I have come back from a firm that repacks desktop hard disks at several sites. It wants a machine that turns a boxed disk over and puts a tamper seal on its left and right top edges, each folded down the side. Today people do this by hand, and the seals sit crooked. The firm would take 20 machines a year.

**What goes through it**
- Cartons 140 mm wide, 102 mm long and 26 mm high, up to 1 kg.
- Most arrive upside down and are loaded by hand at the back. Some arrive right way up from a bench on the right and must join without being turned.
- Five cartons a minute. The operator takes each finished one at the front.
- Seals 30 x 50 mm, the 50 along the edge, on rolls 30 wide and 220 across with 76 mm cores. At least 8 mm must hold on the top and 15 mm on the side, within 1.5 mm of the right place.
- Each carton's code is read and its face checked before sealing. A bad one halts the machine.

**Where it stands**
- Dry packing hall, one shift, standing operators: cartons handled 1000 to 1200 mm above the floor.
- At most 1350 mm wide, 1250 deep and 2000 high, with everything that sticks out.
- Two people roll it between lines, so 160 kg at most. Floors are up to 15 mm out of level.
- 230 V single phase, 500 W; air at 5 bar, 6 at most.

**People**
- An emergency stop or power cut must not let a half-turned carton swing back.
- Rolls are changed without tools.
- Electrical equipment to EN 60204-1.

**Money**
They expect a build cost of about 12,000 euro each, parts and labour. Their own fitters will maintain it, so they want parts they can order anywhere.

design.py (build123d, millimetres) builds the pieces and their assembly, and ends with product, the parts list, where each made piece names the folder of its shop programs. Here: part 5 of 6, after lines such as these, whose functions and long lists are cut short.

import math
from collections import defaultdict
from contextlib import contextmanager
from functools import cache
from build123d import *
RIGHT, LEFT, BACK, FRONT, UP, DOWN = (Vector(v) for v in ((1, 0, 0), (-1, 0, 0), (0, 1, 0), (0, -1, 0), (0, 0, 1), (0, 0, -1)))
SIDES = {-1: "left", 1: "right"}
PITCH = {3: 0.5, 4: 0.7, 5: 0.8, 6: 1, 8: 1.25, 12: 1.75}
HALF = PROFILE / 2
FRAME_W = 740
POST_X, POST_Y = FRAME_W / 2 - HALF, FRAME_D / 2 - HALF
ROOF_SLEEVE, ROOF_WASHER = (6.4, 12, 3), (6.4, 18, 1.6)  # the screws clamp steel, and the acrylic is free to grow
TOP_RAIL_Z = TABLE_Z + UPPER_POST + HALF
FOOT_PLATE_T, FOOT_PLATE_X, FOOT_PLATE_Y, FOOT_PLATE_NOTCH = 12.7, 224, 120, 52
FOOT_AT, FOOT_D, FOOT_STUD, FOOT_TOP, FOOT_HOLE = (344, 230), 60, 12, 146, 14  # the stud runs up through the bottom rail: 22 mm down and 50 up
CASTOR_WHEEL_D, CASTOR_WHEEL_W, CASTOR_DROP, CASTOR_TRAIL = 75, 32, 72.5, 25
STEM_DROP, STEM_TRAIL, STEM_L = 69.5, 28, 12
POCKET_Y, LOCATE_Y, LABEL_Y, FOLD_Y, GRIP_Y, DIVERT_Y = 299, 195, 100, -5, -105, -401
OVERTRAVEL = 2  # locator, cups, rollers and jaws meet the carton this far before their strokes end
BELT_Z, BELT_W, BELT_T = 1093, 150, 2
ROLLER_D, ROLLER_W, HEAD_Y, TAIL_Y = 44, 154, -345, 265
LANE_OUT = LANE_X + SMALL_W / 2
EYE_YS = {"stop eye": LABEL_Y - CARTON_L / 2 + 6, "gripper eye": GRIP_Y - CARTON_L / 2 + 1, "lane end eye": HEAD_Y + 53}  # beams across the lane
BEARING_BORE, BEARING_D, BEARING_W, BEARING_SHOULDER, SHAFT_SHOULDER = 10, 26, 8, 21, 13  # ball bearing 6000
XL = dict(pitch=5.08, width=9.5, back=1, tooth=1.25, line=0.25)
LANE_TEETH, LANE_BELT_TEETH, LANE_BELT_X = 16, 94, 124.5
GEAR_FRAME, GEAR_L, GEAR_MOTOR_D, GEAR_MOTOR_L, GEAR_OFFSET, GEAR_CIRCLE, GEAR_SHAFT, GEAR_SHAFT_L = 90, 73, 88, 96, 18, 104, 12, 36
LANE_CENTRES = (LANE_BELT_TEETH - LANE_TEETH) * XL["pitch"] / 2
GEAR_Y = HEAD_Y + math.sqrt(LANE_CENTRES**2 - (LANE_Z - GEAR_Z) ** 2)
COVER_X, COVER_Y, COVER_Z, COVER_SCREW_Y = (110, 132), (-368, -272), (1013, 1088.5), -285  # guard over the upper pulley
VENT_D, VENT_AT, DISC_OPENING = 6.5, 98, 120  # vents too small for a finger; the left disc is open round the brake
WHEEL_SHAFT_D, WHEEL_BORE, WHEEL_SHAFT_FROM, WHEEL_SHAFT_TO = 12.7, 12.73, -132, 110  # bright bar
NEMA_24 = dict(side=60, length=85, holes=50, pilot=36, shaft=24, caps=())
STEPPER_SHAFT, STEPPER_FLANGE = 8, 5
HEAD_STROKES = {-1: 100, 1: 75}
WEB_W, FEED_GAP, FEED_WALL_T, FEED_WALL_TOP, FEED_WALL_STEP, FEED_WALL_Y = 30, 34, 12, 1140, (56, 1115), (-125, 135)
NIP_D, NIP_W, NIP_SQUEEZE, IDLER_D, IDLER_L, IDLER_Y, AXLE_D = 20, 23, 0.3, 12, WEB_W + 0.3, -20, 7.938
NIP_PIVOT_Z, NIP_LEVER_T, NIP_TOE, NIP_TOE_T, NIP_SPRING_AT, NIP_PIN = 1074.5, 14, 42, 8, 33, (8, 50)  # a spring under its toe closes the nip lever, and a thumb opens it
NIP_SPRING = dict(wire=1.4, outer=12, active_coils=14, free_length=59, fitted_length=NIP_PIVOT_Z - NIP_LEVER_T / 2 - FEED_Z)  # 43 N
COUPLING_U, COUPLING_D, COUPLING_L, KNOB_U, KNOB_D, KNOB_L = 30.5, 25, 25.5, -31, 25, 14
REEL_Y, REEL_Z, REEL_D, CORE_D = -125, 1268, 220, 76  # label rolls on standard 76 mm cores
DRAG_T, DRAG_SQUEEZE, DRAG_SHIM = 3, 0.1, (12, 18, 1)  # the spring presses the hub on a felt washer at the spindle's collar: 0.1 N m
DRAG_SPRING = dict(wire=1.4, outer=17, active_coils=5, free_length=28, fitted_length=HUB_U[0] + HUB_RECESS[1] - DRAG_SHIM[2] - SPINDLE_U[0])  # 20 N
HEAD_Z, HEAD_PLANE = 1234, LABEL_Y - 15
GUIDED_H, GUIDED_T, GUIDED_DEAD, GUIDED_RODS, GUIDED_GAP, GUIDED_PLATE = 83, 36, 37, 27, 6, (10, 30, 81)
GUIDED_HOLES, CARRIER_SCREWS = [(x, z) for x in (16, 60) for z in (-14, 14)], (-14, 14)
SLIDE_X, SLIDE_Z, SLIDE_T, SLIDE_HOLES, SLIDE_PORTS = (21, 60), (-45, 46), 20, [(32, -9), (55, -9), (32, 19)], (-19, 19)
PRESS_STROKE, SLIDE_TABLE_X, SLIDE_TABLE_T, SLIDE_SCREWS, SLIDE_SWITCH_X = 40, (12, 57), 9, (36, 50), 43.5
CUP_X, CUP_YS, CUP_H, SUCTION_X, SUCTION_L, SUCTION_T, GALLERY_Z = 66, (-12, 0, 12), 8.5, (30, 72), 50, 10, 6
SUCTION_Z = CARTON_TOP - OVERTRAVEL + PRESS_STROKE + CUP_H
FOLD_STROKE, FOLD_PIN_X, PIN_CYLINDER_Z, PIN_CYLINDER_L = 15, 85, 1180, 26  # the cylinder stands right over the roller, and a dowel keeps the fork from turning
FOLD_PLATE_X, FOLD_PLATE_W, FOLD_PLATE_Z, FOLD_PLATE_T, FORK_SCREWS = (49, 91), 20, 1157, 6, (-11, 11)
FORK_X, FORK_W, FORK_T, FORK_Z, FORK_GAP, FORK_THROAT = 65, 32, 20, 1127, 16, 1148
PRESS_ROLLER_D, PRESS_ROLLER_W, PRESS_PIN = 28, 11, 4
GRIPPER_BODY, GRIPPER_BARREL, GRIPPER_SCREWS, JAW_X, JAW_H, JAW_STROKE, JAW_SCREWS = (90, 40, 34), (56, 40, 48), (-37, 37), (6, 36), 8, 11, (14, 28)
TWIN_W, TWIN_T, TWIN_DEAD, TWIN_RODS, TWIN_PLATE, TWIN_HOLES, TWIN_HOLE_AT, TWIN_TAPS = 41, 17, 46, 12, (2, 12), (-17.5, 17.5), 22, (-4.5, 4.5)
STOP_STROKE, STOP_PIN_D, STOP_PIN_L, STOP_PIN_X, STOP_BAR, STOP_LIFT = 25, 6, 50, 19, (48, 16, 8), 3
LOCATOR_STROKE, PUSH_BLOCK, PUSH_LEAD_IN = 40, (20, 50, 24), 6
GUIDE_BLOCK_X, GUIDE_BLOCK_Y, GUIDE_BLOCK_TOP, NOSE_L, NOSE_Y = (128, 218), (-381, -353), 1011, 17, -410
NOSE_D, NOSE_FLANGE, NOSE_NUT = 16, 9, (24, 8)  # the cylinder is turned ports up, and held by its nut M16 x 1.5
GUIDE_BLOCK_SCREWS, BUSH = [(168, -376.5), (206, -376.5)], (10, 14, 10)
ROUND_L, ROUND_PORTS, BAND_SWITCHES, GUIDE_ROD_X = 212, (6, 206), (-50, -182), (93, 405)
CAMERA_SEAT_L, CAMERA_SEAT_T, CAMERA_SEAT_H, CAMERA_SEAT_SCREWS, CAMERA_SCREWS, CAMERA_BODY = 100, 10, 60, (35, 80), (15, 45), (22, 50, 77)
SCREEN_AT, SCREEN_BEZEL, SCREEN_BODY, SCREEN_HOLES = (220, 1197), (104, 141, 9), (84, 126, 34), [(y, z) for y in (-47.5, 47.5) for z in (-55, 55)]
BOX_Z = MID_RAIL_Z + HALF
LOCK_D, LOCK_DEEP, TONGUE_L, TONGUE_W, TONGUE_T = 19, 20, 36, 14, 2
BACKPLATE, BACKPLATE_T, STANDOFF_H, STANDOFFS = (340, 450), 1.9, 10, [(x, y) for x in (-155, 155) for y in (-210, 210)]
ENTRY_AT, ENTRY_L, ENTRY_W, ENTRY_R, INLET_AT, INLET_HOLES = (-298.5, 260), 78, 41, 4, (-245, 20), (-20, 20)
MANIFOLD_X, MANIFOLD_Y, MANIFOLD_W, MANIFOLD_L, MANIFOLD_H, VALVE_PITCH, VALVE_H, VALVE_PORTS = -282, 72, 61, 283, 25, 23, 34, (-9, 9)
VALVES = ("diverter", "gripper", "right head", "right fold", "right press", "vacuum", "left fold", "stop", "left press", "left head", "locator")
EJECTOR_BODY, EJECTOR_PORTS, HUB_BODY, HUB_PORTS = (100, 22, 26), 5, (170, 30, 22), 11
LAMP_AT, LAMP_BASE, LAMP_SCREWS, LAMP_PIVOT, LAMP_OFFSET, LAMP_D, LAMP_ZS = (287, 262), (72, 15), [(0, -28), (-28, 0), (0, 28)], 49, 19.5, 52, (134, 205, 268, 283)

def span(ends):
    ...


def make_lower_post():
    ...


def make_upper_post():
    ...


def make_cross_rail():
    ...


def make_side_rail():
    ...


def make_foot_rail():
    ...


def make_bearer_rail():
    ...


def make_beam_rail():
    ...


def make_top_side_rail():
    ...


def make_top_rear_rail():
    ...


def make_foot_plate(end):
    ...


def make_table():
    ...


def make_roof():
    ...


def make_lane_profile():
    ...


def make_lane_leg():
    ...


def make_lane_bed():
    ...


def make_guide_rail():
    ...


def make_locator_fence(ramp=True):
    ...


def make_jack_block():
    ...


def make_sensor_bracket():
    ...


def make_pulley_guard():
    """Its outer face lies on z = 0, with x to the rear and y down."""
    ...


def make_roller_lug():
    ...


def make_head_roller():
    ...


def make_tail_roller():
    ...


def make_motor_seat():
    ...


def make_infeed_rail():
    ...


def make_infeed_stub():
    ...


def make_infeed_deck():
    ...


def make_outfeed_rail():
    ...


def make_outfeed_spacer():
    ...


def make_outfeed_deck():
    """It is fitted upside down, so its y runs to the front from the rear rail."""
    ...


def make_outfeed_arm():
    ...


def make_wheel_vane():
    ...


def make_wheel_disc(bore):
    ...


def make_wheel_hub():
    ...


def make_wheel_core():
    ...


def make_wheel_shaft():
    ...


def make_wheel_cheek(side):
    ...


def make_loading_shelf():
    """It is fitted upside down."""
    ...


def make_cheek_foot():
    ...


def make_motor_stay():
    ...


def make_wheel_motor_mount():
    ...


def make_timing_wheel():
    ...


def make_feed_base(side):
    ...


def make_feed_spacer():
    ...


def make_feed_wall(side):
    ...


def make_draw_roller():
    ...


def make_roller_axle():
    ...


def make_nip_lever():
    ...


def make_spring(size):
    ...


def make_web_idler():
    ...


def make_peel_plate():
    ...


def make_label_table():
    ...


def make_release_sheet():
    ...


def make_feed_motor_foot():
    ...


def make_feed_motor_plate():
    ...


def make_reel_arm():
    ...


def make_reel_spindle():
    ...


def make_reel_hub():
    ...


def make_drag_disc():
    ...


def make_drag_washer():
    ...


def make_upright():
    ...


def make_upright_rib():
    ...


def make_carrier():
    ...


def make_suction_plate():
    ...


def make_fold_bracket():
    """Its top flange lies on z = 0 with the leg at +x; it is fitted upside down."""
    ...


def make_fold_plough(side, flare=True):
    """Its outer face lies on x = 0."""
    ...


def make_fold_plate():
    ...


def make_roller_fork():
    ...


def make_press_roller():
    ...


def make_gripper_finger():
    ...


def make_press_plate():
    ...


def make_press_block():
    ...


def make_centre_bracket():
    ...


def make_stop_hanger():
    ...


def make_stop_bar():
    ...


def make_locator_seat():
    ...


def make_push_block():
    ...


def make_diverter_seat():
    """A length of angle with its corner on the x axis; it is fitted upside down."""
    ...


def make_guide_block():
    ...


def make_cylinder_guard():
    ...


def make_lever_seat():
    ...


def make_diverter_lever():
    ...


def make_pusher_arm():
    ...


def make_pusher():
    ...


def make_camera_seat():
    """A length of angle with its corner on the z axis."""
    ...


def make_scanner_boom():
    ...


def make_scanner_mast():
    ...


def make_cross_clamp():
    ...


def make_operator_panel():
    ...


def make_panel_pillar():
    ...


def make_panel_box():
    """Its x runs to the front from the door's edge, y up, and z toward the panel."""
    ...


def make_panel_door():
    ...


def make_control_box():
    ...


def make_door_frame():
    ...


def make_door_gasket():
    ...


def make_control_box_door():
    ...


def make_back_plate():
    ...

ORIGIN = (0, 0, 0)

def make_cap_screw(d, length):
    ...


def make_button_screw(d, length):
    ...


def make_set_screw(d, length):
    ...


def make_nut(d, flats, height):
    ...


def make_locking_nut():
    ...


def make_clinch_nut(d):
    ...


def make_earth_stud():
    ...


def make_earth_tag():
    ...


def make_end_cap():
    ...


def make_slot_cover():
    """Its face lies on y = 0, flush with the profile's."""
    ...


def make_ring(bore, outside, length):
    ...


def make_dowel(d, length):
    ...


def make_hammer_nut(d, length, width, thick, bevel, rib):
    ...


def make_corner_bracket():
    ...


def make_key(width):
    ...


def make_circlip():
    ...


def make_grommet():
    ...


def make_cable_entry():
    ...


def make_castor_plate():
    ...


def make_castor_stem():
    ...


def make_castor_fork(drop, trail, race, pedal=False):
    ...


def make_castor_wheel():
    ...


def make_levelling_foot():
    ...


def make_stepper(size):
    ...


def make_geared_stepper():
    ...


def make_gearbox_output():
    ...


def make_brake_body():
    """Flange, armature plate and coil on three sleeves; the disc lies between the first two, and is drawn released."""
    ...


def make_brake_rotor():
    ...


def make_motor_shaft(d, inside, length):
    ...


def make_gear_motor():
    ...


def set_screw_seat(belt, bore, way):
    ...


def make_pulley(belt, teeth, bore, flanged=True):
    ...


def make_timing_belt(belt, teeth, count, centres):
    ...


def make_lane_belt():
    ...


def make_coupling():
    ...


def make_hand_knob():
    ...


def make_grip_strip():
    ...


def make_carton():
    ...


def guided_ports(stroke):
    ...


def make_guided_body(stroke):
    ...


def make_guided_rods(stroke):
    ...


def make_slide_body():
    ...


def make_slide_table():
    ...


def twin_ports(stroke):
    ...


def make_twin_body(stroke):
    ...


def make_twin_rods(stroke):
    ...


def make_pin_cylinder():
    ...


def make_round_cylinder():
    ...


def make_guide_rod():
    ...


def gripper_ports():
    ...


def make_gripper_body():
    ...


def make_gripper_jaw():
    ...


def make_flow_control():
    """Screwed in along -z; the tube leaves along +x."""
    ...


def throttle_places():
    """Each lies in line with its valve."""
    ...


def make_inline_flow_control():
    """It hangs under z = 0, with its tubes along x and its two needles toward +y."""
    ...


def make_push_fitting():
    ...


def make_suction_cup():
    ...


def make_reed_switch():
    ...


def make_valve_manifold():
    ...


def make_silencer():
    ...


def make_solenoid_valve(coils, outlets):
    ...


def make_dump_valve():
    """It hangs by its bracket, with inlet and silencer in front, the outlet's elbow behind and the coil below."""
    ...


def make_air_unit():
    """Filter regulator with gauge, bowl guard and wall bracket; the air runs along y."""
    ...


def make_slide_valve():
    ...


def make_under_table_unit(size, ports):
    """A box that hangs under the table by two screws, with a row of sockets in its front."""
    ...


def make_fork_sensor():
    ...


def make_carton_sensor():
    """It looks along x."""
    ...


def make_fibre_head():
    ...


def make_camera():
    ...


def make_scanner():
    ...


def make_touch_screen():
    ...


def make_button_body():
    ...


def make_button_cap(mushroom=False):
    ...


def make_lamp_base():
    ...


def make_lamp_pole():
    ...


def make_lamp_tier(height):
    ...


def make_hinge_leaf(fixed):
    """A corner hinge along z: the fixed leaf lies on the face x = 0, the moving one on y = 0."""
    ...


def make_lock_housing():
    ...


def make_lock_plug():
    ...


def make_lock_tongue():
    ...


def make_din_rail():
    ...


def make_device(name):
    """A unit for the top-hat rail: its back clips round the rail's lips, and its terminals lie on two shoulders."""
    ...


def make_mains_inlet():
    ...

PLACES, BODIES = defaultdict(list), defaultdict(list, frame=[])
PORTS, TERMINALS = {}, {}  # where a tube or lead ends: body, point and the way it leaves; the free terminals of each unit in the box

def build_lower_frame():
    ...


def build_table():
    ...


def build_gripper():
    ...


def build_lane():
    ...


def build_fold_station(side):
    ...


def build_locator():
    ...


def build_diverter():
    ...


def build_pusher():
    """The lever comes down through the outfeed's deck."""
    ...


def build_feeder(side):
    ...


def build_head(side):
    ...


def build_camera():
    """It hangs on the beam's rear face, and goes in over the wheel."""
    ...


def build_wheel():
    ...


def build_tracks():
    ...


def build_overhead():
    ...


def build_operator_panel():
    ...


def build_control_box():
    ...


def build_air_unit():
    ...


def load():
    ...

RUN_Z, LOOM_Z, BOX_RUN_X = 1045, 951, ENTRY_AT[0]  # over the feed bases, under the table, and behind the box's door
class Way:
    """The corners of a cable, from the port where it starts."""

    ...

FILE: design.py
def wire():
    def link(start, d, terminal):
        Way(start, d).to(x=BOX_RUN_X).to_terminal(terminal)

    link("inlet", 4, "Isolator bottom")
    earth = lambda start, lead=0: Way(start, 2.5, "#7fb82e plastic", lead)
    for start in ("inlet earth", "box earth", "Power supply bottom", "Speed controller bottom"):
        earth(start).to(x=BOX_RUN_X).to_terminal("Terminal row bottom")
    earth("door earth", 30).to(x=BOX_RUN_X, z=BOX_Z + 120).to_terminal("Terminal row bottom")
    for start, terminal in (("Isolator top", "Breaker top"), ("Breaker bottom", "Power supply bottom"), ("Breaker bottom", "Contactor 1 bottom"), ("Terminal row top", "Contactor 1 bottom"),
                            ("Contactor 1 top", "Contactor 2 bottom"), ("Contactor 2 top", "Speed controller bottom"), ("Power supply top", "Terminal row top"),
                            *[("Contactor 2 top", f"Stepper driver {k} bottom") for k in (1, 2, 3)]):
        link(start, 4, terminal)
    for start, terminal in (*[("Terminal row top", f"{unit} bottom") for unit in ("Controller", "Safety relay", "Ethernet switch")], ("Safety relay top", "Controller top"),
                            *[("Safety relay bottom", f"Contactor {k} bottom") for k in (1, 2)], *[(f"Contactor {k} top", "Safety relay bottom") for k in (1, 2)],
                            *[("Controller top", f"{unit} bottom") for unit in ("Speed controller", "Ethernet switch", "Fibre amplifier 1", "Fibre amplifier 2")],
                            *[("Controller top", f"Stepper driver {k} bottom") for k in (1, 2, 3)]):
        link(start, 3, terminal)
    for k, side in enumerate(SIDES.values(), 1):
        Way(f"{side} feed motor", 5).over(f"{side} slot").into_box(f"Stepper driver {k} top")
    Way("wheel motor", 5).drop("camera", 1020).into_box("Stepper driver 3 top")
    Way("brake", 3).to(x=-142).drop("wheel home", 1030).into_box("Stepper driver 3 top")
    for lead, terminal in ((Way("gear motor", 6), "Speed controller top"), (Way("gear motor tacho", 3), "Speed controller top"), (earth("gear motor earth"), "Terminal row top")):
        lead.to(y=GEAR_Y + 130, z=LOOM_Z).into_box(terminal)
    for hub in ("Rear", "Front"):
        Way(f"{hub} sensor hub 0", 5, lead=40).to(x=-120, z=LOOM_Z).to(x=-230).into_box("Controller top")
    Way("lamp", 5).across(POST_X - HALF - 3, POST_Y - HALF - 8, TOP_RAIL_Z, down=True).drop("lamp", 1020).into_box("Controller top")
    for start, d, terminal in (("screen", 5, "Controller top"), ("Emergency stop", 4, "Safety relay top"), ("Stop button", 3, "Controller top"), ("Start button", 3, "Controller top"),
                               ("Start button second contact", 3, "Safety relay top")):
        Way(start, d).over("panel").into_box(terminal)
    for kind, terminal in (("", "Controller top"), (" data", "Ethernet switch top")):
        Way("camera" + kind, 5, lead=30).over("camera").into_box(terminal)
        Way("scanner" + kind, 5, lead=50).drop("camera", 1035).into_box(terminal)
    for k, (side, lane) in enumerate((("left", "left fibre"), ("right", "right press")), 1):
        Way(f"{side} fibre", 2.2).drop(lane).into_box(f"Fibre amplifier {k} top")
    for k, name in enumerate((*VALVES, "diverter return")):
        coil = Way(f"{name} coil", 2.5)
        coil.to(y=ENTRY_AT[1] - 38, z=coil.at.Z - 1.5 * k).into_box("Controller bottom", coil.at.Z)
    earth("table earth").into_box("Terminal row top")
    dump = Way("dump coil", 2.5).to(x=2 - FRAME_W / 2)
    dump.into_box("Safety relay top", dump.at.Z)
    rear = [Way("wheel home", 3).drop("wheel home", 1012), Way("pocket eye", 3).drop("wheel home", 1020), Way("locator eye", 3).to(z=1140).over("locator"),
            Way("locator switch", 3).to(z=1135).over("locator"), Way("stop switch", 3, lead=34).to(y=LABEL_Y + 58).over("left fold"),
            *[Way(f"left head {end} switch", 3).to(y=128).drop("left head") for end in ("out", "in")], Way("left press switch", 3).to(y=140).to(x=-232).drop("left head"),
            Way("Vacuum ejector 3", 3, lead=22).to(x=-125), Way("Vacuum ejector 4", 3, lead=22).to(x=125)]
    front = [*[Way(name, 3).drop("front eyes", 1012) for name in (*EYE_YS, "outfeed eye")], Way("gripper switch", 3).to(y=-60),
             Way("right press switch", 3).to(y=135).to(x=184).drop("right press"), *[Way(f"right head {end} switch", 3).to(y=44).drop("right slot") for end in ("out", "in")],
             Way("diverter out switch", 3, lead=30).to(y=-302).over("diverter"), Way("diverter in switch", 3).over("diverter")]
    for hub, leads in (("Rear", rear), ("Front", front)):
        for k, lead in enumerate(leads, 1):
            lead.to_socket(f"{hub} sensor hub {k}")


def pipe():
    tube = lambda start, lead=0: Way(start, 4, "#3d7fe0 plastic", lead)
    Way("air unit", 8, "#3d7fe0 plastic").to(z=PORTS["dump inlet"][1][2]).to(x=-POST_X).end("dump inlet")
    Way("dump outlet", 8, "#3d7fe0 plastic").to(z=PORTS["manifold"][1][2]).to(x=MANIFOLD_X).end("manifold")
    for letter in "AB":
        tube(f"left head {letter}").drop("left head").to_valve(f"left head valve {letter}")
        tube(f"right head {letter}").drop("right slot").to_valve(f"right head valve {letter}")
        tube(f"locator {letter}").drop("locator").to_valve(f"locator valve {letter}")
    for letter, spread in zip("AB", (0, 6)):  # the free spans bow as the heads draw back
        tube(f"left press {letter}").to(x=-215 - spread).drop("left head").to_valve(f"left press valve {letter}")
        tube(f"right press {letter}").to(x=190 + spread).drop("right press").to_valve(f"right press valve {letter}")
    tube("stop A").to(y=LABEL_Y + 45).to(z=1260).over("left fold").to_valve("stop valve A")
    tube("stop B").to(y=LABEL_Y + 52).over("left fold").to_valve("stop valve B")
    folds = {"left fold": tube("left fold", 33).drop("left fold"), "right fold": tube("right fold", 33).to(z=RUN_Z).to(y=168).over("right press")}
    for name, (_, y) in throttle_places().items():
        folds[name].to(z=LOOM_Z).to(y=y).end(f"{name} throttle outlet")
        feed = tube(f"{name} throttle inlet")
        feed.to_valve(f"{name} valve A", "x", feed.at.Z)
    tube("diverter A", 86).over("diverter").to_valve("diverter valve A", "x")
    tube("diverter B").to(x=310).over("diverter").to_valve("diverter valve B", "x")
    gripper = tube("gripper A")
    gripper.to_valve("gripper valve A", "x", gripper.at.Z)
    tube("gripper B").to(y=GRIP_Y - 55).to_valve("gripper valve B", "x", gripper.at.Z)
    supply = tube("Vacuum ejector 0")
    supply.to_valve("vacuum valve A", "x", supply.at.Z)
    tube("left cups").to(x=-124).drop("left fold").to_socket("Vacuum ejector 1")
    tube("right cups").to(x=202).to(y=122).drop("right press").to_socket("Vacuum ejector 2")


def build():
    build_lower_frame()
    build_table()
    build_gripper()
    build_lane()
    for side in SIDES:
        build_fold_station(side)
    build_diverter()
    build_tracks()
    build_pusher()
    for side in SIDES:
        build_feeder(side)
    tools = [build_head(side) for side in SIDES]
    build_locator()
    tools.append(build_wheel())
    build_overhead()
    build_camera()
    build_operator_panel()
    build_control_box()
    build_air_unit()
    load()
    wire()
    pipe()
    return tools


# ---------------------------------------------------------------- pieces

EXTRUDED, PLATE, BENT, STAINLESS, ACETAL = "aluminium 6063-T6", "aluminium 6061-T6", "aluminium 5052-H32", "stainless steel 304", "acetal (POM)"
CLEAR_ANODISED = "aluminium"
YELLOW, RED, ORANGE, GREEN, MAGENTA, BLUE = (f"{colour} paint" for colour in ("#e6e414", "#fa2d3a", "#f5994d", "#36bd45", "#f532f5", "#2f2ff5"))
CYAN, PINK, LIME, PALE_GREEN, PALE_BLUE, GREY = (f"{colour} paint" for colour in ("#35eef2", "#fbbdfb", "#bced3c", "#b0fb94", "#cadde2", "#8d8b91"))

MADE = [  # material, finish, pieces
    (EXTRUDED, YELLOW, ["Lower post", "Yellow cross rail", "Bearer rail", "Side rail", "Foot rail", "Yellow upper post", "Top rear rail"]),
    (EXTRUDED, CLEAR_ANODISED, ["Cross rail", "Upper post", "Beam rail", "Top side rail", "Lane profile", "Infeed rail", "Infeed stub", "Outfeed rail"]),
    (PLATE, CLEAR_ANODISED, ["Foot plate", "Rear foot plate", "Lane leg", "Roller lug", "Motor seat", "Outfeed arm", "Outfeed spacer", "Left feed wall", "Right feed wall", "Label table", "Reel arm", "Drag disc",
                             "Gripper finger", "Stop bar", "Locator seat", "Guide block", "Panel pillar", "Wheel core", "Left fold plough", "Right fold plough", "Press plate",
                             "Jack block", "Sensor bracket"]),
    (PLATE, CYAN, ["Table"]),
    (PLATE, ORANGE, ["Left wheel cheek", "Right wheel cheek", "Feed spacer", "Roller fork", "Diverter seat"]),
    (PLATE, GREEN, ["Left feed base", "Right feed base", "Scanner mast"]),
    (PLATE, MAGENTA, ["Feed motor foot", "Scanner boom"]),
    (PLATE, YELLOW, ["Feed motor plate", "Suction plate", "Lever seat"]),
    (PLATE, RED, ["Upright", "Upright rib"]),
    (PLATE, PINK, ["Left carrier", "Fold plate"]),
    (PLATE, PALE_GREEN, ["Right carrier"]),
    (PLATE, LIME, ["Camera seat"]),
    (PLATE, BLUE, ["Cross clamp"]),
    (PLATE, PALE_BLUE, ["Centre bracket", "Stop hanger", "Motor stay", "Wheel motor mount", "Pusher arm"]),
    (PLATE, GREY, ["Cheek foot", "Left wheel disc", "Right wheel disc", "Wheel hub"]),
    (PLATE, "black paint", ["Operator panel"]),
    (PLATE, "black anodised aluminium", ["Nip lever"]),
    (BENT, BLUE, ["Fold bracket"]),
    (BENT, GREY, ["Wheel vane"]),
    (BENT, CLEAR_ANODISED, ["Cylinder guard", "Infeed deck", "Outfeed deck", "Pulley guard", "Loading shelf"]),
    (STAINLESS, "stainless steel", ["Lane bed", "Peel plate", "Roller axle"]),
    ("steel C45", "zinc steel", ["Head roller", "Tail roller", "Wheel shaft", "Reel spindle", "Timing wheel"]),
    ("steel C45", "blackened steel", ["Draw roller"]),
    ("steel C45", MAGENTA, ["Diverter lever"]),
    ("spring steel", "steel", ["Nip spring", "Drag spring"]),
    ("steel DC01", YELLOW, ["Control box", "Door frame", "Control box door"]),
    ("steel DC01", BLUE, ["Panel box", "Panel door"]),
    ("galvanised steel DX51D", "zinc steel", ["Back plate"]),
    (ACETAL, "#c9cddd plastic", ["Reel hub", "Guide rail", "Locator fence", "Push block", "Pusher"]),
    (ACETAL, "black plastic", ["Web idler"]),
    (ACETAL, "#7f7fe6 plastic", ["Press roller"]),
    ("rubber", "#9a9aa2 plastic", ["Press block"]),  # polyurethane of 70 Shore A
    ("silicone", "white plastic", ["Release sheet"]),
    ("felt", "dark grey felt", ["Drag washer"]),
    ("acrylic", "clear", ["Roof"]),
]
SAME_SHAPE = {"Left carrier": "Carrier", "Right carrier": "Carrier"}


def thread(d, start, way, depth, male=False, pitch=None):
    """A thread that runs from a point of a face into it (or, if male, along the way)."""
    end = Vector(start) + Vector(way) * (depth if male else -depth)
    return {"male": male, "d": d, "pitch": pitch or PITCH[d], "from": list(Vector(start)), "to": list(end)}


def threads(d, points, way, depth):
    return [thread(d, point, way, depth) for point in points]


def unit(name, *parts):
    """The (piece, finish, grams, more) parts of what is bought under one name."""
    return {piece: {"bought": name, "finish": finish, "grams": grams, **(more[0] if more else {})} for piece, finish, grams, *more in parts}


def tapped(*lists):
    return {"threads": [one for some in lists for one in some]}


def pulley_unit(piece, flanges, bore, grams):
    return unit(f"timing pulley XL, {XL['pitch']} mm pitch, {LANE_TEETH} teeth, bore {bore}, {flanges}",
                (piece, "dark grey paint", grams, tapped([thread(4, set_screw_seat(XL, bore, way), way, 6) for way in (RIGHT, BACK)])))


def head_unit(title, stroke, grams):
    return unit(f"guided air cylinder 20 x {stroke}, sleeve bearings, with two reed switches 24 V, 188 N at 6 bar", (f"{title} head switch", "black plastic", 1),
                (f"{title} head cylinder", "aluminium", grams, tapped(threads(5, [(x, GUIDED_T / 2, z) for x, z in GUIDED_HOLES], BACK, 12), threads(5, guided_ports(stroke), FRONT, 5))),
                (f"{title} head rods", "chrome", 260 + 2.4 * stroke, tapped(threads(4, [(-GUIDED_GAP - stroke, 0, z) for z in CARRIER_SCREWS], RIGHT, GUIDED_PLATE[0]))))


def twin_unit(title, stroke):
    return unit(f"twin-rod air cylinder 10 x {stroke}, with reed switch 24 V, 94 N at 6 bar", (f"{title} switch", "black plastic", 1),
                (f"{title} cylinder", "aluminium", 70 + stroke, tapped(threads(5, twin_ports(stroke), RIGHT, 4.5))),
                (f"{title} rods", "chrome", 45, tapped(threads(3, [(x, 0, TWIN_PLATE[1]) for x in TWIN_TAPS], UP, span(TWIN_PLATE)))))


def button_unit(title, name, colour):
    return unit(name, (f"{title} body", "black plastic", 40, tapped([thread(22, ORIGIN, DOWN, 16, True, 1.5)])), (f"{title} cap", colour, 10))


SOFT = {"material": "rubber", "flexible": True}
M5_STEM = tapped([thread(5, ORIGIN, DOWN, 3.5, True)])
BOUGHT = {
    "Bearing inner ring": {"bought": "BEARING 6000"}, "Bearing outer ring": {"bought": "BEARING 6000"},
    "Locking nut M4": {"bought": "ISO10511 M4"}, "Thin nut M5": {"bought": "ISO4035 M5"}, "Thin nut M6": {"bought": "ISO4035 M6"}, "Thin nut M12": {"bought": "ISO4035 M12"}, "Thin nut M16": {"bought": "ISO4035 M16x1.5"},
    "Washer M4": {"bought": "ISO7089 M4"}, "Washer M5": {"bought": "ISO7089 M5"}, "Washer M6": {"bought": "ISO7089 M6"}, "Washer M8": {"bought": "ISO7089 M8"},
    "Standoff": {"bought": "STANDOFF M4x10"}, "Earth stud": {"bought": "STUD M4x10"}, "Clinch nut M3": {"bought": "CLINCH M3"}, "Clinch nut M4": {"bought": "CLINCH M4"},
    "Dowel 4x32": {"bought": "ISO2338 4x32"}, "Dowel 8x32": {"bought": "ISO2338 8x32"}, "Stop pin": {"bought": "ISO2338 6x50"}, "Nip pin": {"bought": "ISO2338 8x50"},
    **unit("hammer nut for profile 40, slot 8, M3, steel", ("Hammer nut M3", "zinc steel", 5.4, tapped(threads(3, [(0, 0, 2.2)], UP, 7.2)))),
    **unit("hammer nut for profile 40, slot 8, M6, steel", ("Hammer nut M6", "zinc steel", 4.6, tapped(threads(6, [(0, 0, 2.2)], UP, 7.2)))),
    **unit("hammer nut for profile 20, slot 6, M5, steel", ("Hammer nut M5", "zinc steel", 1.2, tapped(threads(5, [(0, 0, 1.3)], UP, 4.4)))),
    **unit("corner bracket 40 x 40 for slot 8 profile, die-cast aluminium", ("Corner bracket", "aluminium", 45)),
    **unit("end cap 40 x 40 for slot 8 profile, polyamide", ("End cap", "light grey plastic", 6, {"material": "pa6"})),
    **unit("cover strip for slot 8, polypropylene, 40 long", ("Slot cover", "light grey plastic", 0.6, {"material": "PP", "flexible": True})),
    **unit("crimp ring terminal M4, 1.5 to 2.5 mm2", ("Earth tag", "tin", 0.8, {"material": "copper, tinned"})),
    **unit("round spacer M6 x 3, plain, outside 12, steel", ("Roof sleeve", "zinc steel", 1.9, {"material": "mild steel"})),
    **unit("large washer ISO7093 M6, 18 x 1.6, zinc steel", ("Large washer M6", "zinc steel", 2.8, {"material": "mild steel"})),
    **unit("parallel key DIN6885 A 4 x 4 x 16, steel C45", ("Key 4x16", "steel", 1.9)), **unit("parallel key DIN6885 A 3 x 3 x 16, steel C45", ("Key 3x16", "steel", 1.1)),
    **unit("shim ring 12 x 18 x 1, steel, DIN 988", ("Drag shim", "steel", 1.1, {"material": "mild steel"})),
    **unit("aluminium round spacer M5 x 34, plain, outside 10", ("Guard spacer", "aluminium", 5, {"material": "aluminium 6061-T6"})),
    **unit("self-adhesive foam rubber strip 10 x 6", ("Door gasket", "black rubber", 15, {"material": "EPDM foam"})),
    **unit("shaft circlip for 12.7 mm (5100-50), groove 11.9 x 1.1", ("Circlip", "black steel", 0.5, {"material": "spring steel", "flexible": True})),
    **unit("cable grommet for a 22 mm hole, rubber", ("Grommet", "black rubber", 2, {"material": "rubber"})),
    **unit("cable entry plate 78 x 41 with 36 gripping membranes, rubber", ("Cable entry", "black rubber", 19, {"material": "rubber"})),
    **unit("swivel castor, top plate 92 x 65, 75 x 32 polyurethane, 100 kg", ("Castor plate", "zinc steel", 190), ("Castor fork", "zinc steel", 290), ("Castor wheel", "#d9def0 plastic", 170)),
    **unit("stem castor with brake, M8 x 12, 75 x 32 polyurethane, 70 kg", ("Corner castor stem", "zinc steel", 90, tapped([thread(8, ORIGIN, UP, STEM_L, True)])),
           ("Corner castor fork", "zinc steel", 280), ("Corner castor wheel", "#c3c8e2 plastic", 170)),
    **unit("levelling foot M12 x 120, base 60, rubber pad, 450 kg", ("Levelling foot", "zinc steel", 210, tapped([thread(FOOT_STUD, (0, 0, 26), UP, FOOT_TOP - 26, True)]))),
    **unit("induction gear motor 230 V 40 W, frame 90, 12.5:1, 104 rpm, 2.9 N m, with tachogenerator and thermal protector", ("Gear motor", "aluminium", 3900), ("Gear motor shaft", "ground steel", 65)),
    **unit("stepper motor NEMA 23, 56 x 56, 3 A, 1.26 N m, with planetary gearbox 10:1, hollow keyed output 10, 15 N m", ("Wheel motor", "#9b98a3 paint", 1180), ("Wheel motor output", "ground steel", 45)),
    **unit("spring-applied brake 4 N m, 24 V 20 W, bore 12, 87 x 42.3, flange", ("Brake body", "zinc steel", 1070), ("Brake rotor", "black steel", 80)),
    **unit("stepper motor NEMA 24, 60 x 85, 3 A, shaft 8, 2 N m", ("Feed motor", "aluminium", 1300), ("Feed motor shaft", "ground steel", 50)),
    **pulley_unit("Roller pulley", "no flanges", BEARING_BORE, 20), **pulley_unit("Gear motor pulley", "two flanges", GEAR_SHAFT, 21),
    **unit("timing belt 188XL037, 5.08 mm pitch, 9.5 wide, 94 teeth", ("Lane drive belt", "black rubber", 12, SOFT)),
    **unit("antistatic flat conveyor belt, polyurethane, 150 x 2", ("Lane belt", "#0a7a0a plastic", 450, SOFT)),  # polyurethane on polyester cloth
    **unit("jaw coupling 25 x 25, bores 8 and 10", ("Coupling", "aluminium", 26, tapped(threads(4, [(COUPLING_D / 2, 0, z) for z in (5, COUPLING_L - 5)], RIGHT, 7.5)))),
    **unit("knurled hand knob 25, bore 10", ("Hand knob", "aluminium", 15, tapped(threads(4, [(KNOB_D / 2, 0, KNOB_L / 2)], RIGHT, 7.5)))),
    **unit("rubber nip roller 20 x 23 with plain bush, bore 8", ("Nip roller", "black rubber", 9, {"material": "rubber"})),
    **unit("foam rubber strip 8.2 x 4.2", ("Grip strip", "black rubber", 0.5, {"material": "EPDM foam"})),
    **unit("sintered bronze bush 10 x 14 x 10", ("Guide bush", "bronze", 5, {"material": "sintered bronze"})),
    **unit("hardened linear shaft 10 x 312, one end tapped M6", ("Guide rod", "chrome", 190, tapped(threads(6, [(0, 0, span(GUIDE_ROD_X))], UP, 12)))),
    **head_unit("Left", HEAD_STROKES[-1], 720), **head_unit("Right", HEAD_STROKES[1], 600), **twin_unit("Stop", STOP_STROKE), **twin_unit("Locator", LOCATOR_STROKE),
    **unit("compact slide air cylinder 10 x 40 with ball guide and reed switch 24 V, 47 N at 6 bar", ("Press slide switch", "black plastic", 1),
           ("Press slide", "aluminium", 150, tapped(threads(5, [(SLIDE_X[1], 0, z) for z in SLIDE_PORTS], RIGHT, 4.5))),
           ("Press slide table", "aluminium", 55, tapped(threads(4, [(x, 0, SUCTION_Z + SUCTION_T - HEAD_Z) for x in SLIDE_SCREWS], DOWN, SLIDE_TABLE_T)))),
    **unit("threaded pin air cylinder 6 x 15, spring return, 17 N at 6 bar", ("Pin cylinder", "nickel", 14, tapped([thread(10, ORIGIN, UP, PIN_CYLINDER_L - 5, True, 1)])),
           ("Pin cylinder rod", "chrome", 2, tapped([thread(3, ORIGIN, UP, 7, True)]))),
    **unit("lock nut M10 x 1", ("Cylinder lock nut", "zinc steel", 2.5, tapped([thread(10, ORIGIN, DOWN, 3, pitch=1)]))),
    **unit("round air cylinder 16 x 160, magnetic piston, two band switches, 121 N at 6 bar",
           ("Diverter cylinder", "aluminium", 115, tapped([thread(NOSE_D, ORIGIN, UP, NOSE_L, True, 1.5)], threads(5, [(10, 0, -z) for z in ROUND_PORTS], RIGHT, 4.5))),
           ("Diverter piston rod", "chrome", 55, tapped([thread(6, (0, 0, -4), UP, 16, True)]))),
    **unit("parallel gripper: double-acting air cylinder 32 x 11, 190 N a jaw at 6 bar, jaws coupled by rack and pinion, with reed switch 24 V", ("Gripper switch", "black plastic", 1),
           ("Gripper body", "aluminium", 560, tapped(threads(5, [(x, 0, 0) for x in GRIPPER_SCREWS], DOWN, 14), threads(5, gripper_ports(), FRONT, 5))),
           ("Gripper jaw", "ground steel", 60, tapped(threads(5, [(x, 0, JAW_H) for x in JAW_SCREWS], UP, 12)))),
    **unit("one-way flow control elbow M5, 4 mm tube", ("Flow control", "dark grey plastic", 7, M5_STEM)),
    **unit("in-line flow control for 4 mm tube, with a locking needle for each direction", ("In-line flow control", "dark grey plastic", 22)),
    **unit("push-in fitting M5, 4 mm tube", ("Push fitting", "nickel", 3, M5_STEM)),
    **unit("vacuum suction cup 6 mm, flat, nitrile, M5 male, 1 N", ("Suction cup", "black rubber", 2, tapped([thread(5, ORIGIN, UP, 4.5, True)]))),
    **unit("valve bank, eight pneumatic solenoid valves 5/2 and three 3/2, 24 V DC 2.5 W, push-in ports", ("Valve manifold", "aluminium", 850), ("Silencer", "brass", 15),
           ("Solenoid valve", "#dde2f7 paint", 220), ("Double solenoid valve", "#dde2f7 paint", 320), ("Three-way solenoid valve", "#dde2f7 paint", 210)),
    **unit("pneumatic solenoid valve 3/2, G1/4, 24 V DC 3 W, closed at rest, with bracket, silencer and push-in ports for 8 mm tube", ("Dump valve", "#dde2f7 paint", 270)),
    **unit("filter regulator G1/4 with gauge and bracket, 0.5 to 8.5 bar", ("Filter regulator", "#dde2f7 paint", 480, tapped([thread(13.2, (0, -21, 0), FRONT, 10, pitch=1.337)]))),
    **unit("hand slide valve 3/2, G1/4, with 1/4 inch air plug", ("Slide valve", "nickel", 75, tapped([thread(13.2, ORIGIN, DOWN, 8, True, 1.337)]))),
    **unit("vacuum ejector, two stations on one supply, each with filter and vacuum switch 24 V, -85 kPa", ("Vacuum ejector", "black plastic", 160)),
    **unit("sensor distribution box 24 V, ten M8 inputs and a trunk socket", ("Sensor hub", "dark grey plastic", 130)),
    **unit("optical fork home switch 24 V, slot 5", ("Fork sensor", "black plastic", 6)),
    **unit("photoelectric sensor 24 V, diffuse with background suppression, 200 mm", ("Carton sensor", "black plastic", 15)),
    **unit("diffuse fibre head M6", ("Fibre head", "nickel", 5, tapped([thread(6, ORIGIN, UP, 15, True)]))),
    **unit("vision camera 24 V with Ethernet, trigger input, 1/3 inch sensor, 3.6 mm lens and spot light", ("Camera", "#dde2f7 paint", 200, tapped(threads(3, [(0, 0, z) for z in CAMERA_SCREWS], RIGHT, 8)))),
    **unit("fixed bar code reader 24 V with Ethernet and trigger input", ("Scanner", "black plastic", 70)),
    **unit("touch screen 5 inch, 24 V 6 W", ("Touch screen", "black plastic", 320, tapped(threads(3, [(0, y, z) for y, z in SCREEN_HOLES], RIGHT, 7)))),
    **button_unit("Emergency stop", "emergency stop button 22 mm, low head of 40 mm, twist release, 2 NC", "red plastic"),
    **button_unit("Stop button", "industrial push button 22 mm, momentary, red, 1 NC", "red plastic"),
    **button_unit("Start button", "industrial push button 22 mm, momentary, green, 2 NO", "green plastic"),
    **unit("ring nut M22 x 1.5 for push buttons", ("Button ring nut", "grey plastic", 4, tapped([thread(22, ORIGIN, DOWN, 6, pitch=1.5)]))),
    **unit("tower lamp 50 mm, three colours in one tier, 24 V 3 W, on a folding base with friction pivot", ("Lamp base", "#cfdde0 paint", 90), ("Lamp pole", "#cfdde0 paint", 170),
           ("Lamp lens", "#12e012 plastic", 45), ("Lamp cap", "#cfdde0 paint", 15)),
    **unit("corner hinge 50 mm with 110 degree stop", ("Hinge fixed leaf", "nickel", 14), ("Hinge moving leaf", "nickel", 11)),
    **unit("quarter-turn cam lock 19 mm with detents", ("Lock housing", "chrome", 22, tapped([thread(LOCK_D, ORIGIN, DOWN, LOCK_DEEP - 1, True, 1)])),
           ("Lock plug", "chrome", 18, tapped(threads(4, [(0, 0, -LOCK_DEEP - TONGUE_T + 0.2)], DOWN, 8.8)))),
    **unit("lock nut M19 x 1", ("Lock nut", "zinc steel", 5, tapped([thread(LOCK_D, ORIGIN, DOWN, 3.5, pitch=1)]))),
    **unit("cam lock tongue 36 mm", ("Lock tongue", "zinc steel", 9)),
    **unit("top-hat rail 35 x 7.5, 320 long", ("Top-hat rail", "zinc steel", 110)),
    **unit("IEC C14 mains inlet 230 V 10 A", ("Mains inlet", "black plastic", 20)),
    **unit("stepper driver 24 V 4.2 A, with brake output and rail clip", ("Stepper driver", "black plastic", 280)),
    **unit("speed controller for a 230 V 40 W induction motor with tachogenerator, two speeds and electronic brake, with run capacitor and rail clip", ("Speed controller", "light grey plastic", 300)),
    **unit("fibre amplifier 24 V with rail clip", ("Fibre amplifier", "black plastic", 25)),
    **unit("programmable controller 24 V, 32 inputs, 32 transistor outputs, three of them pulse outputs, with Ethernet and rail clip", ("Controller", "light grey plastic", 700)),
    **unit("Ethernet switch 24 V, five ports, with rail clip", ("Ethernet switch", "dark grey plastic", 150)),
    **unit("safety relay 24 V, two channels, monitored manual reset, with rail clip", ("Safety relay", "yellow plastic", 300)),
    **unit("contactor 9 A, 24 V coil, with mirror contact and rail clip", ("Contactor", "light grey plastic", 330)),
    **unit("isolator switch, two poles, 230 V 16 A, with rail clip", ("Isolator", "white plastic", 160)),
    **unit("residual-current circuit breaker C6, 30 mA, two poles, with rail clip", ("Breaker", "white plastic", 220)),
    **unit("power supply 24 V 240 W, 10 A, with rail clip", ("Power supply", "aluminium", 1000)),
    **unit("row of twenty terminals 2.5 mm2, seven for earth and three with fuses of 2, 4 and 8 A, with rail clip", ("Terminal row", "grey plastic", 180)),
    **unit("roll of seal labels 30 mm on a 76 mm core", ("Label roll", "#e9dc7d plastic", 900, {"material": "card", "prop": True})),
    **unit("carton with a desktop hard disk", ("Carton", "#b1adbd plastic", 650, {"material": "card", "prop": True})),
}
PLANNED = dict.fromkeys(("Foot plate", "Rear foot plate"), tapped(threads(FOOT_STUD, [(FOOT_AT[0] - POST_X, FOOT_AT[1] - POST_Y, FOOT_PLATE_T / 2)], UP, FOOT_PLATE_T)))


def pair(name, value):
    return {f"{side} {name}": value for side in SIDES.values()}


def fetch(count):
    """The heads draw back over the feeders, which bring up the label of that number."""
    return {**{f"{SIDES[s]} head": stroke for s, stroke in HEAD_STROKES.items()}, **pair("feed", 120 * count), **pair("reel", -28 * count)}


def dab(down=None, up=None, deeper=0):
    """The cups go down and up, to pick a label or to set it, while other axes move."""
    return [{"move": {**pair("press", z), **(meanwhile or {})}, "seconds": 0.26} for z, meanwhile in ((PRESS_STROKE - OVERTRAVEL + deeper, down), (0, up))]


def carry(start, y):
    return {"lane": round(math.degrees(2 * (start - y) / (ROLLER_D + BELT_T))), "cartons": start - y}


def copies(name, piece):
    return [place * piece for place in PLACES[name]]


if __name__ == "__main__":
    tools = build()
    assembly = Compound(children=[
        *copies("Lower post", make_lower_post()),  # Lower post
        *copies("Slot cover", make_slot_cover()),  # Slot cover
        *copies("Yellow cross rail", make_cross_rail()),  # Yellow cross rail
        *copies("Cross rail", make_cross_rail()),  # Cross rail
        *copies("Side rail", make_side_rail()),  # Side rail
        *copies("Foot rail", make_foot_rail()),  # Foot rail
        *copies("Hammer nut M6", make_hammer_nut(6, 19, 7.8, 5, 2.5, 2.2)),  # Hammer nut M6
        *copies("Corner bracket", make_corner_bracket()),  # Corner bracket
        *copies("Bearer rail", make_bearer_rail()),  # Bearer rail
        *copies("Foot plate", make_foot_plate(-1)),  # Foot plate
        *copies("Rear foot plate", make_foot_plate(1)),  # Rear foot plate
        *copies("Castor plate", make_castor_plate()),  # Castor plate
        *copies("Castor fork", make_castor_fork(CASTOR_DROP, CASTOR_TRAIL, 72)),  # Castor fork
        *copies("Castor wheel", make_castor_wheel()),  # Castor wheel
        *copies("Corner castor stem", make_castor_stem()),  # Corner castor stem
        *copies("Corner castor fork", make_castor_fork(STEM_DROP, STEM_TRAIL, 53, pedal=True)),  # Corner castor fork
        *copies("Corner castor wheel", make_castor_wheel()),  # Corner castor wheel
        *copies("Levelling foot", make_levelling_foot()),  # Levelling foot
        *copies("Thin nut M12", make_nut(12, 18, 6)),  # Thin nut M12
        *copies("Table", make_table()),  # Table
        *copies("Upper post", make_upper_post()),  # Upper post
        *copies("Yellow upper post", make_upper_post()),  # Yellow upper post
        *copies("Infeed stub", make_infeed_stub()),  # Infeed stub
        *copies("Grommet", make_grommet()),  # Grommet
        *copies("Earth tag", make_earth_tag()),  # Earth tag
        *copies("Vacuum ejector", make_under_table_unit(EJECTOR_BODY, EJECTOR_PORTS)),  # Vacuum ejector
        *copies("Sensor hub", make_under_table_unit(HUB_BODY, HUB_PORTS)),  # Sensor hub
        *copies("In-line flow control", make_inline_flow_control()),  # In-line flow control
        *copies("Gripper body", make_gripper_body()),  # Gripper body
        *copies("Gripper jaw", make_gripper_jaw()),  # Gripper jaw
        *copies("Gripper switch", make_reed_switch()),  # Gripper switch
        *copies("Flow control", make_flow_control()),  # Flow control
        *copies("Gripper finger", make_gripper_finger()),  # Gripper finger
        *copies("Press plate", make_press_plate()),  # Press plate
        *copies("Press block", make_press_block()),  # Press block
        *copies("Lane leg", make_lane_leg()),  # Lane leg
        *copies("Lane profile", make_lane_profile()),  # Lane profile
        *copies("Hammer nut M5", make_hammer_nut(5, 10, 5.8, 3.1, 1, 1.3)),  # Hammer nut M5
        *copies("Lane bed", make_lane_bed()),  # Lane bed
        *copies("Head roller", make_head_roller()),  # Head roller
        *copies("Bearing inner ring", make_ring(BEARING_BORE, 15.1, BEARING_W)),  # Bearing inner ring
        *copies("Bearing outer ring", make_ring(15.7, BEARING_D, BEARING_W)),  # Bearing outer ring
        *copies("Roller lug", make_roller_lug()),  # Roller lug
        *copies("Tail roller", make_tail_roller()),  # Tail roller
        *copies("Lane belt", make_lane_belt()),  # Lane belt
        *copies("Jack block", make_jack_block()),  # Jack block
        *copies("Thin nut M5", make_nut(5, 8, 2.5)),  # Thin nut M5
        *copies("Guide rail", make_guide_rail()),  # Guide rail
        *copies("Washer M5", make_ring(5.3, 10, 1)),  # Washer M5
        *copies("Locator fence", make_locator_fence()),  # Locator fence
        *copies("Sensor bracket", make_sensor_bracket()),  # Sensor bracket
        *copies("Motor seat", make_motor_seat()),  # Motor seat
        *copies("Gear motor", make_gear_motor()),  # Gear motor
        *copies("Gear motor shaft", make_motor_shaft(GEAR_SHAFT, 40, GEAR_SHAFT_L)),  # Gear motor shaft
        *copies("Gear motor pulley", make_pulley(XL, LANE_TEETH, GEAR_SHAFT)),  # Gear motor pulley
        *copies("Roller pulley", make_pulley(XL, LANE_TEETH, BEARING_BORE, flanged=False)),  # Roller pulley
        *copies("Lane drive belt", make_timing_belt(XL, (LANE_TEETH, LANE_TEETH), LANE_BELT_TEETH, LANE_CENTRES)),  # Lane drive belt
        *copies("Guard spacer", make_ring(5.3, 10, COVER_X[1] - LANE_OUT)),  # Guard spacer
        *copies("Pulley guard", make_pulley_guard()),  # Pulley guard
        *copies("Fold bracket", make_fold_bracket()),  # Fold bracket
        *copies("Pin cylinder", make_pin_cylinder()),  # Pin cylinder
        *copies("Pin cylinder rod", make_dowel(3, PIN_CYLINDER_Z - FOLD_PLATE_Z + 8)),  # Pin cylinder rod
        *copies("Cylinder lock nut", make_nut(10, 14, 3)),  # Cylinder lock nut
        *copies("Roller fork", make_roller_fork()),  # Roller fork
        *copies("Press roller", make_press_roller()),  # Press roller
        *copies("Dowel 4x32", make_dowel(PRESS_PIN, FORK_W)),  # Dowel 4x32
        *copies("Fold plate", make_fold_plate()),  # Fold plate
        *copies("Left fold plough", make_fold_plough(-1)),  # Left fold plough
        *copies("Right fold plough", make_fold_plough(1)),  # Right fold plough
        *copies("Locator seat", make_locator_seat()),  # Locator seat
        *copies("Locator cylinder", make_twin_body(LOCATOR_STROKE)),  # Locator cylinder
        *copies("Locator rods", make_twin_rods(LOCATOR_STROKE)),  # Locator rods
        *copies("Locator switch", make_reed_switch()),  # Locator switch
        *copies("Push block", make_push_block()),  # Push block
        *copies("Diverter seat", make_diverter_seat()),  # Diverter seat
        *copies("Guide block", make_guide_block()),  # Guide block
        *copies("Guide bush", make_ring(*BUSH)),  # Guide bush
        *copies("Cylinder guard", make_cylinder_guard()),  # Cylinder guard
        *copies("Diverter cylinder", make_round_cylinder()),  # Diverter cylinder
        *copies("Diverter piston rod", make_motor_shaft(6, ROUND_L + 2, 12)),  # Diverter piston rod
        *copies("Thin nut M16", make_nut(NOSE_D, *NOSE_NUT)),  # Thin nut M16
        *copies("Thin nut M6", make_nut(6, 10, 3)),  # Thin nut M6
        *copies("Guide rod", make_guide_rod()),  # Guide rod
        *copies("Washer M6", make_ring(6.4, 12, 1.6)),  # Washer M6
        *copies("Lever seat", make_lever_seat()),  # Lever seat
        *copies("Diverter lever", make_diverter_lever()),  # Diverter lever
        *copies("Pusher arm", make_pusher_arm()),  # Pusher arm
        *copies("Pusher", make_pusher()),  # Pusher
        *copies("Infeed rail", make_infeed_rail()),  # Infeed rail
        *copies("Infeed deck", make_infeed_deck()),  # Infeed deck
        *copies("End cap", make_end_cap()),  # End cap
        *copies("Outfeed arm", make_outfeed_arm()),  # Outfeed arm
        *copies("Outfeed rail", make_outfeed_rail()),  # Outfeed rail
        *copies("Hammer nut M3", make_hammer_nut(3, 19, 7.8, 5, 2.5, 2.2)),  # Hammer nut M3
        *copies("Outfeed spacer", make_outfeed_spacer()),  # Outfeed spacer
        *copies("Outfeed deck", make_outfeed_deck()),  # Outfeed deck
        *copies("Feed spacer", make_feed_spacer()),  # Feed spacer
        *copies("Left feed base", make_feed_base(-1)),  # Left feed base
        *copies("Draw roller", make_draw_roller()),  # Draw roller
        *copies("Left feed wall", make_feed_wall(-1)),  # Left feed wall
        *copies("Roller axle", make_roller_axle()),  # Roller axle
        *copies("Peel plate", make_peel_plate()),  # Peel plate
        *copies("Label table", make_label_table()),  # Label table
        *copies("Release sheet", make_release_sheet()),  # Release sheet
        *copies("Fibre head", make_fibre_head()),  # Fibre head
        *copies("Nip pin", make_dowel(*NIP_PIN)),  # Nip pin
        *copies("Nip spring", make_spring(NIP_SPRING)),  # Nip spring
        *copies("Nip lever", make_nip_lever()),  # Nip lever
        *copies("Nip roller", make_ring(8.05, NIP_D, NIP_W)),  # Nip roller
        *copies("Dowel 8x32", make_dowel(NIP_PIN[0], 32)),  # Dowel 8x32
        *copies("Washer M8", make_ring(8.4, 16, 1.6)),  # Washer M8
        *copies("Web idler", make_web_idler()),  # Web idler
        *copies("Right feed wall", make_feed_wall(1)),  # Right feed wall
        *copies("Coupling", make_coupling()),  # Coupling
        *copies("Hand knob", make_hand_knob()),  # Hand knob
        *copies("Feed motor foot", make_feed_motor_foot()),  # Feed motor foot
        *copies("Feed motor plate", make_feed_motor_plate()),  # Feed motor plate
        *copies("Upright", make_upright()),  # Upright
        *copies("Upright rib", make_upright_rib()),  # Upright rib
        *copies("Feed motor", make_stepper(NEMA_24)),  # Feed motor
        *copies("Feed motor shaft", make_motor_shaft(STEPPER_SHAFT, NEMA_24["length"] - 6, NEMA_24["shaft"])),  # Feed motor shaft
        *copies("Reel arm", make_reel_arm()),  # Reel arm
        *copies("Reel spindle", make_reel_spindle()),  # Reel spindle
        *copies("Reel hub", make_reel_hub()),  # Reel hub
        *copies("Grip strip", make_grip_strip()),  # Grip strip
        *copies("Drag washer", make_drag_washer()),  # Drag washer
        *copies("Drag shim", make_ring(*DRAG_SHIM)),  # Drag shim
        *copies("Drag spring", make_spring(DRAG_SPRING)),  # Drag spring
        *copies("Drag disc", make_drag_disc()),  # Drag disc
        *copies("Right feed base", make_feed_base(1)),  # Right feed base
        *copies("Left head cylinder", make_guided_body(HEAD_STROKES[-1])),  # Left head cylinder
        *copies("Left head rods", make_guided_rods(HEAD_STROKES[-1])),  # Left head rods
        *copies("Left head switch", make_reed_switch()),  # Left head switch
        *copies("Left carrier", make_carrier()),  # Left carrier
        *copies("Press slide", make_slide_body()),  # Press slide
        *copies("Press slide table", make_slide_table()),  # Press slide table
        *copies("Press slide switch", make_reed_switch()),  # Press slide switch
        *copies("Suction plate", make_suction_plate()),  # Suction plate
        *copies("Suction cup", make_suction_cup()),  # Suction cup
        *copies("Push fitting", make_push_fitting()),  # Push fitting
        *copies("Right head cylinder", make_guided_body(HEAD_STROKES[1])),  # Right head cylinder
        *copies("Right head rods", make_guided_rods(HEAD_STROKES[1])),  # Right head rods
        *copies("Right head switch", make_reed_switch()),  # Right head switch
        *copies("Right carrier", make_carrier()),  # Right carrier
        *copies("Carton sensor", make_carton_sensor()),  # Carton sensor
        *copies("Camera seat", make_camera_seat()),  # Camera seat
        *copies("Camera", make_camera()),  # Camera
        *copies("Wheel shaft", make_wheel_shaft()),  # Wheel shaft
        *copies("Key 4x16", make_key(4)),  # Key 4x16
        *copies("Key 3x16", make_key(3)),  # Key 3x16
        *copies("Left wheel disc", make_wheel_disc(DISC_OPENING)),  # Left wheel disc
        *copies("Right wheel disc", make_wheel_disc(WHEEL_BORE)),  # Right wheel disc
        *copies("Wheel hub", make_wheel_hub()),  # Wheel hub
        *copies("Wheel core", make_wheel_core()),  # Wheel core
        *copies("Wheel vane", make_wheel_vane()),  # Wheel vane
        *copies("Circlip", make_circlip()),  # Circlip
        *copies("Left wheel cheek", make_wheel_cheek(-1)),  # Left wheel cheek
        *copies("Cheek foot", make_cheek_foot()),  # Cheek foot
        *copies("Brake body", make_brake_body()),  # Brake body
        *copies("Brake rotor", make_brake_rotor()),  # Brake rotor
        *copies("Right wheel cheek", make_wheel_cheek(1)),  # Right wheel cheek
        *copies("Scanner boom", make_scanner_boom()),  # Scanner boom
        *copies("Loading shelf", make_loading_shelf()),  # Loading shelf
        *copies("Timing wheel", make_timing_wheel()),  # Timing wheel
        *copies("Fork sensor", make_fork_sensor()),  # Fork sensor
        *copies("Motor stay", make_motor_stay()),  # Motor stay
        *copies("Wheel motor mount", make_wheel_motor_mount()),  # Wheel motor mount
        *copies("Wheel motor", make_geared_stepper()),  # Wheel motor
        *copies("Wheel motor output", make_gearbox_output()),  # Wheel motor output
        *copies("Cross clamp", make_cross_clamp()),  # Cross clamp
        *copies("Scanner mast", make_scanner_mast()),  # Scanner mast
        *copies("Scanner", make_scanner()),  # Scanner
        *copies("Beam rail", make_beam_rail()),  # Beam rail
        *copies("Centre bracket", make_centre_bracket()),  # Centre bracket
        *copies("Stop hanger", make_stop_hanger()),  # Stop hanger
        *copies("Stop cylinder", make_twin_body(STOP_STROKE)),  # Stop cylinder
        *copies("Stop rods", make_twin_rods(STOP_STROKE)),  # Stop rods
        *copies("Stop switch", make_reed_switch()),  # Stop switch
        *copies("Stop bar", make_stop_bar()),  # Stop bar
        *copies("Stop pin", make_dowel(STOP_PIN_D, STOP_PIN_L)),  # Stop pin
        *copies("Top rear rail", make_top_rear_rail()),  # Top rear rail
        *copies("Top side rail", make_top_side_rail()),  # Top side rail
        *copies("Roof", make_roof()),  # Roof
        *copies("Lamp base", make_lamp_base()),  # Lamp base
        *copies("Lamp pole", make_lamp_pole()),  # Lamp pole
        *copies("Lamp lens", make_lamp_tier(span(LAMP_ZS[1:3]))),  # Lamp lens
        *copies("Lamp cap", make_lamp_tier(span(LAMP_ZS[2:]))),  # Lamp cap
        *copies("Washer M4", make_ring(4.3, 9, 0.8)),  # Washer M4
        *copies("Locking nut M4", make_locking_nut()),  # Locking nut M4
        *copies("Roof sleeve", make_ring(*ROOF_SLEEVE)),  # Roof sleeve
        *copies("Large washer M6", make_ring(*ROOF_WASHER)),  # Large washer M6
        *copies("Operator panel", make_operator_panel()),  # Operator panel
        *copies("Touch screen", make_touch_screen()),  # Touch screen
        *copies("Emergency stop body", make_button_body()),  # Emergency stop body
        *copies("Emergency stop cap", make_button_cap(mushroom=True)),  # Emergency stop cap
        *copies("Button ring nut", make_ring(22, 29, 6)),  # Button ring nut
        *copies("Stop button body", make_button_body()),  # Stop button body
        *copies("Stop button cap", make_button_cap()),  # Stop button cap
        *copies("Start button body", make_button_body()),  # Start button body
        *copies("Start button cap", make_button_cap()),  # Start button cap
        *copies("Panel pillar", make_panel_pillar()),  # Panel pillar
        *copies("Panel box", make_panel_box()),  # Panel box
        *copies("Clinch nut M3", make_clinch_nut(3)),  # Clinch nut M3
        *copies("Panel door", make_panel_door()),  # Panel door
        *copies("Lock housing", make_lock_housing()),  # Lock housing
        *copies("Lock plug", make_lock_plug()),  # Lock plug
        *copies("Lock nut", make_nut(LOCK_D, 22, 3.5)),  # Lock nut
        *copies("Lock tongue", make_lock_tongue()),  # Lock tongue
        *copies("Hinge fixed leaf", make_hinge_leaf(fixed=True)),  # Hinge fixed leaf
        *copies("Hinge moving leaf", make_hinge_leaf(fixed=False)),  # Hinge moving leaf
        *copies("Control box", make_control_box()),  # Control box
        *copies("Door frame", make_door_frame()),  # Door frame
        *copies("Door gasket", make_door_gasket()),  # Door gasket
        *copies("Earth stud", make_earth_stud()),  # Earth stud

        *copies("Standoff", make_ring(4, 7.1, STANDOFF_H)),  # Standoff
        *copies("Cable entry", make_cable_entry()),  # Cable entry
        *copies("Valve manifold", make_valve_manifold()),  # Valve manifold
        *copies("Silencer", make_silencer()),  # Silencer
        *copies("Double solenoid valve", make_solenoid_valve(2, 2)),  # Double solenoid valve
        *copies("Solenoid valve", make_solenoid_valve(1, 2)),  # Solenoid valve
        *copies("Three-way solenoid valve", make_solenoid_valve(1, 1)),  # Three-way solenoid valve
        *copies("Mains inlet", make_mains_inlet()),  # Mains inlet
        *copies("Back plate", make_back_plate()),  # Back plate
        *copies("Clinch nut M4", make_clinch_nut(4)),  # Clinch nut M4
        *copies("Top-hat rail", make_din_rail()),  # Top-hat rail
        *copies("Stepper driver", make_device("Stepper driver")),  # Stepper driver
        *copies("Speed controller", make_device("Speed controller")),  # Speed controller
        *copies("Fibre amplifier", make_device("Fibre amplifier")),  # Fibre amplifier
        *copies("Controller", make_device("Controller")),  # Controller
        *copies("Ethernet switch", make_device("Ethernet switch")),  # Ethernet switch
        *copies("Safety relay", make_device("Safety relay")),  # Safety relay
        *copies("Contactor", make_device("Contactor")),  # Contactor
        *copies("Isolator", make_device("Isolator")),  # Isolator
        *copies("Breaker", make_device("Breaker")),  # Breaker
        *copies("Power supply", make_device("Power supply")),  # Power supply
        *copies("Terminal row", make_device("Terminal row")),  # Terminal row
        *copies("Control box door", make_control_box_door()),  # Control box door
        *copies("Filter regulator", make_air_unit()),  # Filter regulator
        *copies("Slide valve", make_slide_valve()),  # Slide valve
        *copies("Dump valve", make_dump_valve()),  # Dump valve
        *copies("Label roll", make_ring(CORE_D, REEL_D, WEB_W)),  # Label roll
        *copies("Carton", make_carton()),  # Carton
        *copies("Button screw M3x5", make_button_screw(3, 5)),  # Button screw M3x5
        *copies("Button screw M3x6", make_button_screw(3, 6)),  # Button screw M3x6
        *copies("Button screw M4x6", make_button_screw(4, 6)),  # Button screw M4x6
        *copies("Button screw M4x8", make_button_screw(4, 8)),  # Button screw M4x8
        *copies("Button screw M4x8, thread lock", make_button_screw(4, 8)),  # Button screw M4x8, thread lock
        *copies("Button screw M4x10", make_button_screw(4, 10)),  # Button screw M4x10
        *copies("Button screw M4x12", make_button_screw(4, 12)),  # Button screw M4x12
        *copies("Button screw M4x16", make_button_screw(4, 16)),  # Button screw M4x16
        *copies("Button screw M5x6", make_button_screw(5, 6)),  # Button screw M5x6
        *copies("Button screw M5x10", make_button_screw(5, 10)),  # Button screw M5x10
        *copies("Button screw M5x16", make_button_screw(5, 16)),  # Button screw M5x16
        *copies("Button screw M5x40", make_button_screw(5, 40)),  # Button screw M5x40
        *copies("Button screw M6x10, thread lock", make_button_screw(6, 10)),  # Button screw M6x10, thread lock
        *copies("Button screw M6x12", make_button_screw(6, 12)),  # Button screw M6x12
        *copies("Button screw M6x16", make_button_screw(6, 16)),  # Button screw M6x16
        *copies("Button screw M6x25, thread lock", make_button_screw(6, 25)),  # Button screw M6x25, thread lock
        *copies("Button screw M8x16", make_button_screw(8, 16)),  # Button screw M8x16
        *copies("Cap screw M3x10", make_cap_screw(3, 10)),  # Cap screw M3x10
        *copies("Cap screw M3x16", make_cap_screw(3, 16)),  # Cap screw M3x16
        *copies("Cap screw M3x16, thread lock", make_cap_screw(3, 16)),  # Cap screw M3x16, thread lock
        *copies("Cap screw M3x20", make_cap_screw(3, 20)),  # Cap screw M3x20
        *copies("Cap screw M3x25, thread lock", make_cap_screw(3, 25)),  # Cap screw M3x25, thread lock
        *copies("Cap screw M3x30, thread lock", make_cap_screw(3, 30)),  # Cap screw M3x30, thread lock
        *copies("Cap screw M4x14, thread lock", make_cap_screw(4, 14)),  # Cap screw M4x14, thread lock
        *copies("Cap screw M4x16", make_cap_screw(4, 16)),  # Cap screw M4x16
        *copies("Cap screw M4x20, thread lock", make_cap_screw(4, 20)),  # Cap screw M4x20, thread lock
        *copies("Cap screw M4x30", make_cap_screw(4, 30)),  # Cap screw M4x30
        *copies("Cap screw M4x35", make_cap_screw(4, 35)),  # Cap screw M4x35
        *copies("Cap screw M4x50, thread lock", make_cap_screw(4, 50)),  # Cap screw M4x50, thread lock
        *copies("Cap screw M5x16", make_cap_screw(5, 16)),  # Cap screw M5x16
        *copies("Cap screw M5x16, thread lock", make_cap_screw(5, 16)),  # Cap screw M5x16, thread lock
        *copies("Cap screw M5x20", make_cap_screw(5, 20)),  # Cap screw M5x20
        *copies("Cap screw M5x20, thread lock", make_cap_screw(5, 20)),  # Cap screw M5x20, thread lock
        *copies("Cap screw M5x25, thread lock", make_cap_screw(5, 25)),  # Cap screw M5x25, thread lock
        *copies("Cap screw M5x30", make_cap_screw(5, 30)),  # Cap screw M5x30
        *copies("Cap screw M5x35", make_cap_screw(5, 35)),  # Cap screw M5x35
        *copies("Cap screw M5x60, thread lock", make_cap_screw(5, 60)),  # Cap screw M5x60, thread lock
        *copies("Cap screw M5x70", make_cap_screw(5, 70)),  # Cap screw M5x70
        *copies("Cap screw M6x16", make_cap_screw(6, 16)),  # Cap screw M6x16
        *copies("Cap screw M6x20", make_cap_screw(6, 20)),  # Cap screw M6x20
        *copies("Cap screw M6x20, thread lock", make_cap_screw(6, 20)),  # Cap screw M6x20, thread lock
        *copies("Cap screw M6x25", make_cap_screw(6, 25)),  # Cap screw M6x25
        *copies("Cap screw M6x35", make_cap_screw(6, 35)),  # Cap screw M6x35
        *copies("Cap screw M6x40", make_cap_screw(6, 40)),  # Cap screw M6x40
        *copies("Cap screw M6x80, thread lock", make_cap_screw(6, 80)),  # Cap screw M6x80, thread lock
        *copies("Cap screw M8x45", make_cap_screw(8, 45)),  # Cap screw M8x45
        *copies("Cap screw M8x100", make_cap_screw(8, 100)),  # Cap screw M8x100
        *copies("Set screw M4x6, thread lock", make_set_screw(4, 6)),  # Set screw M4x6, thread lock
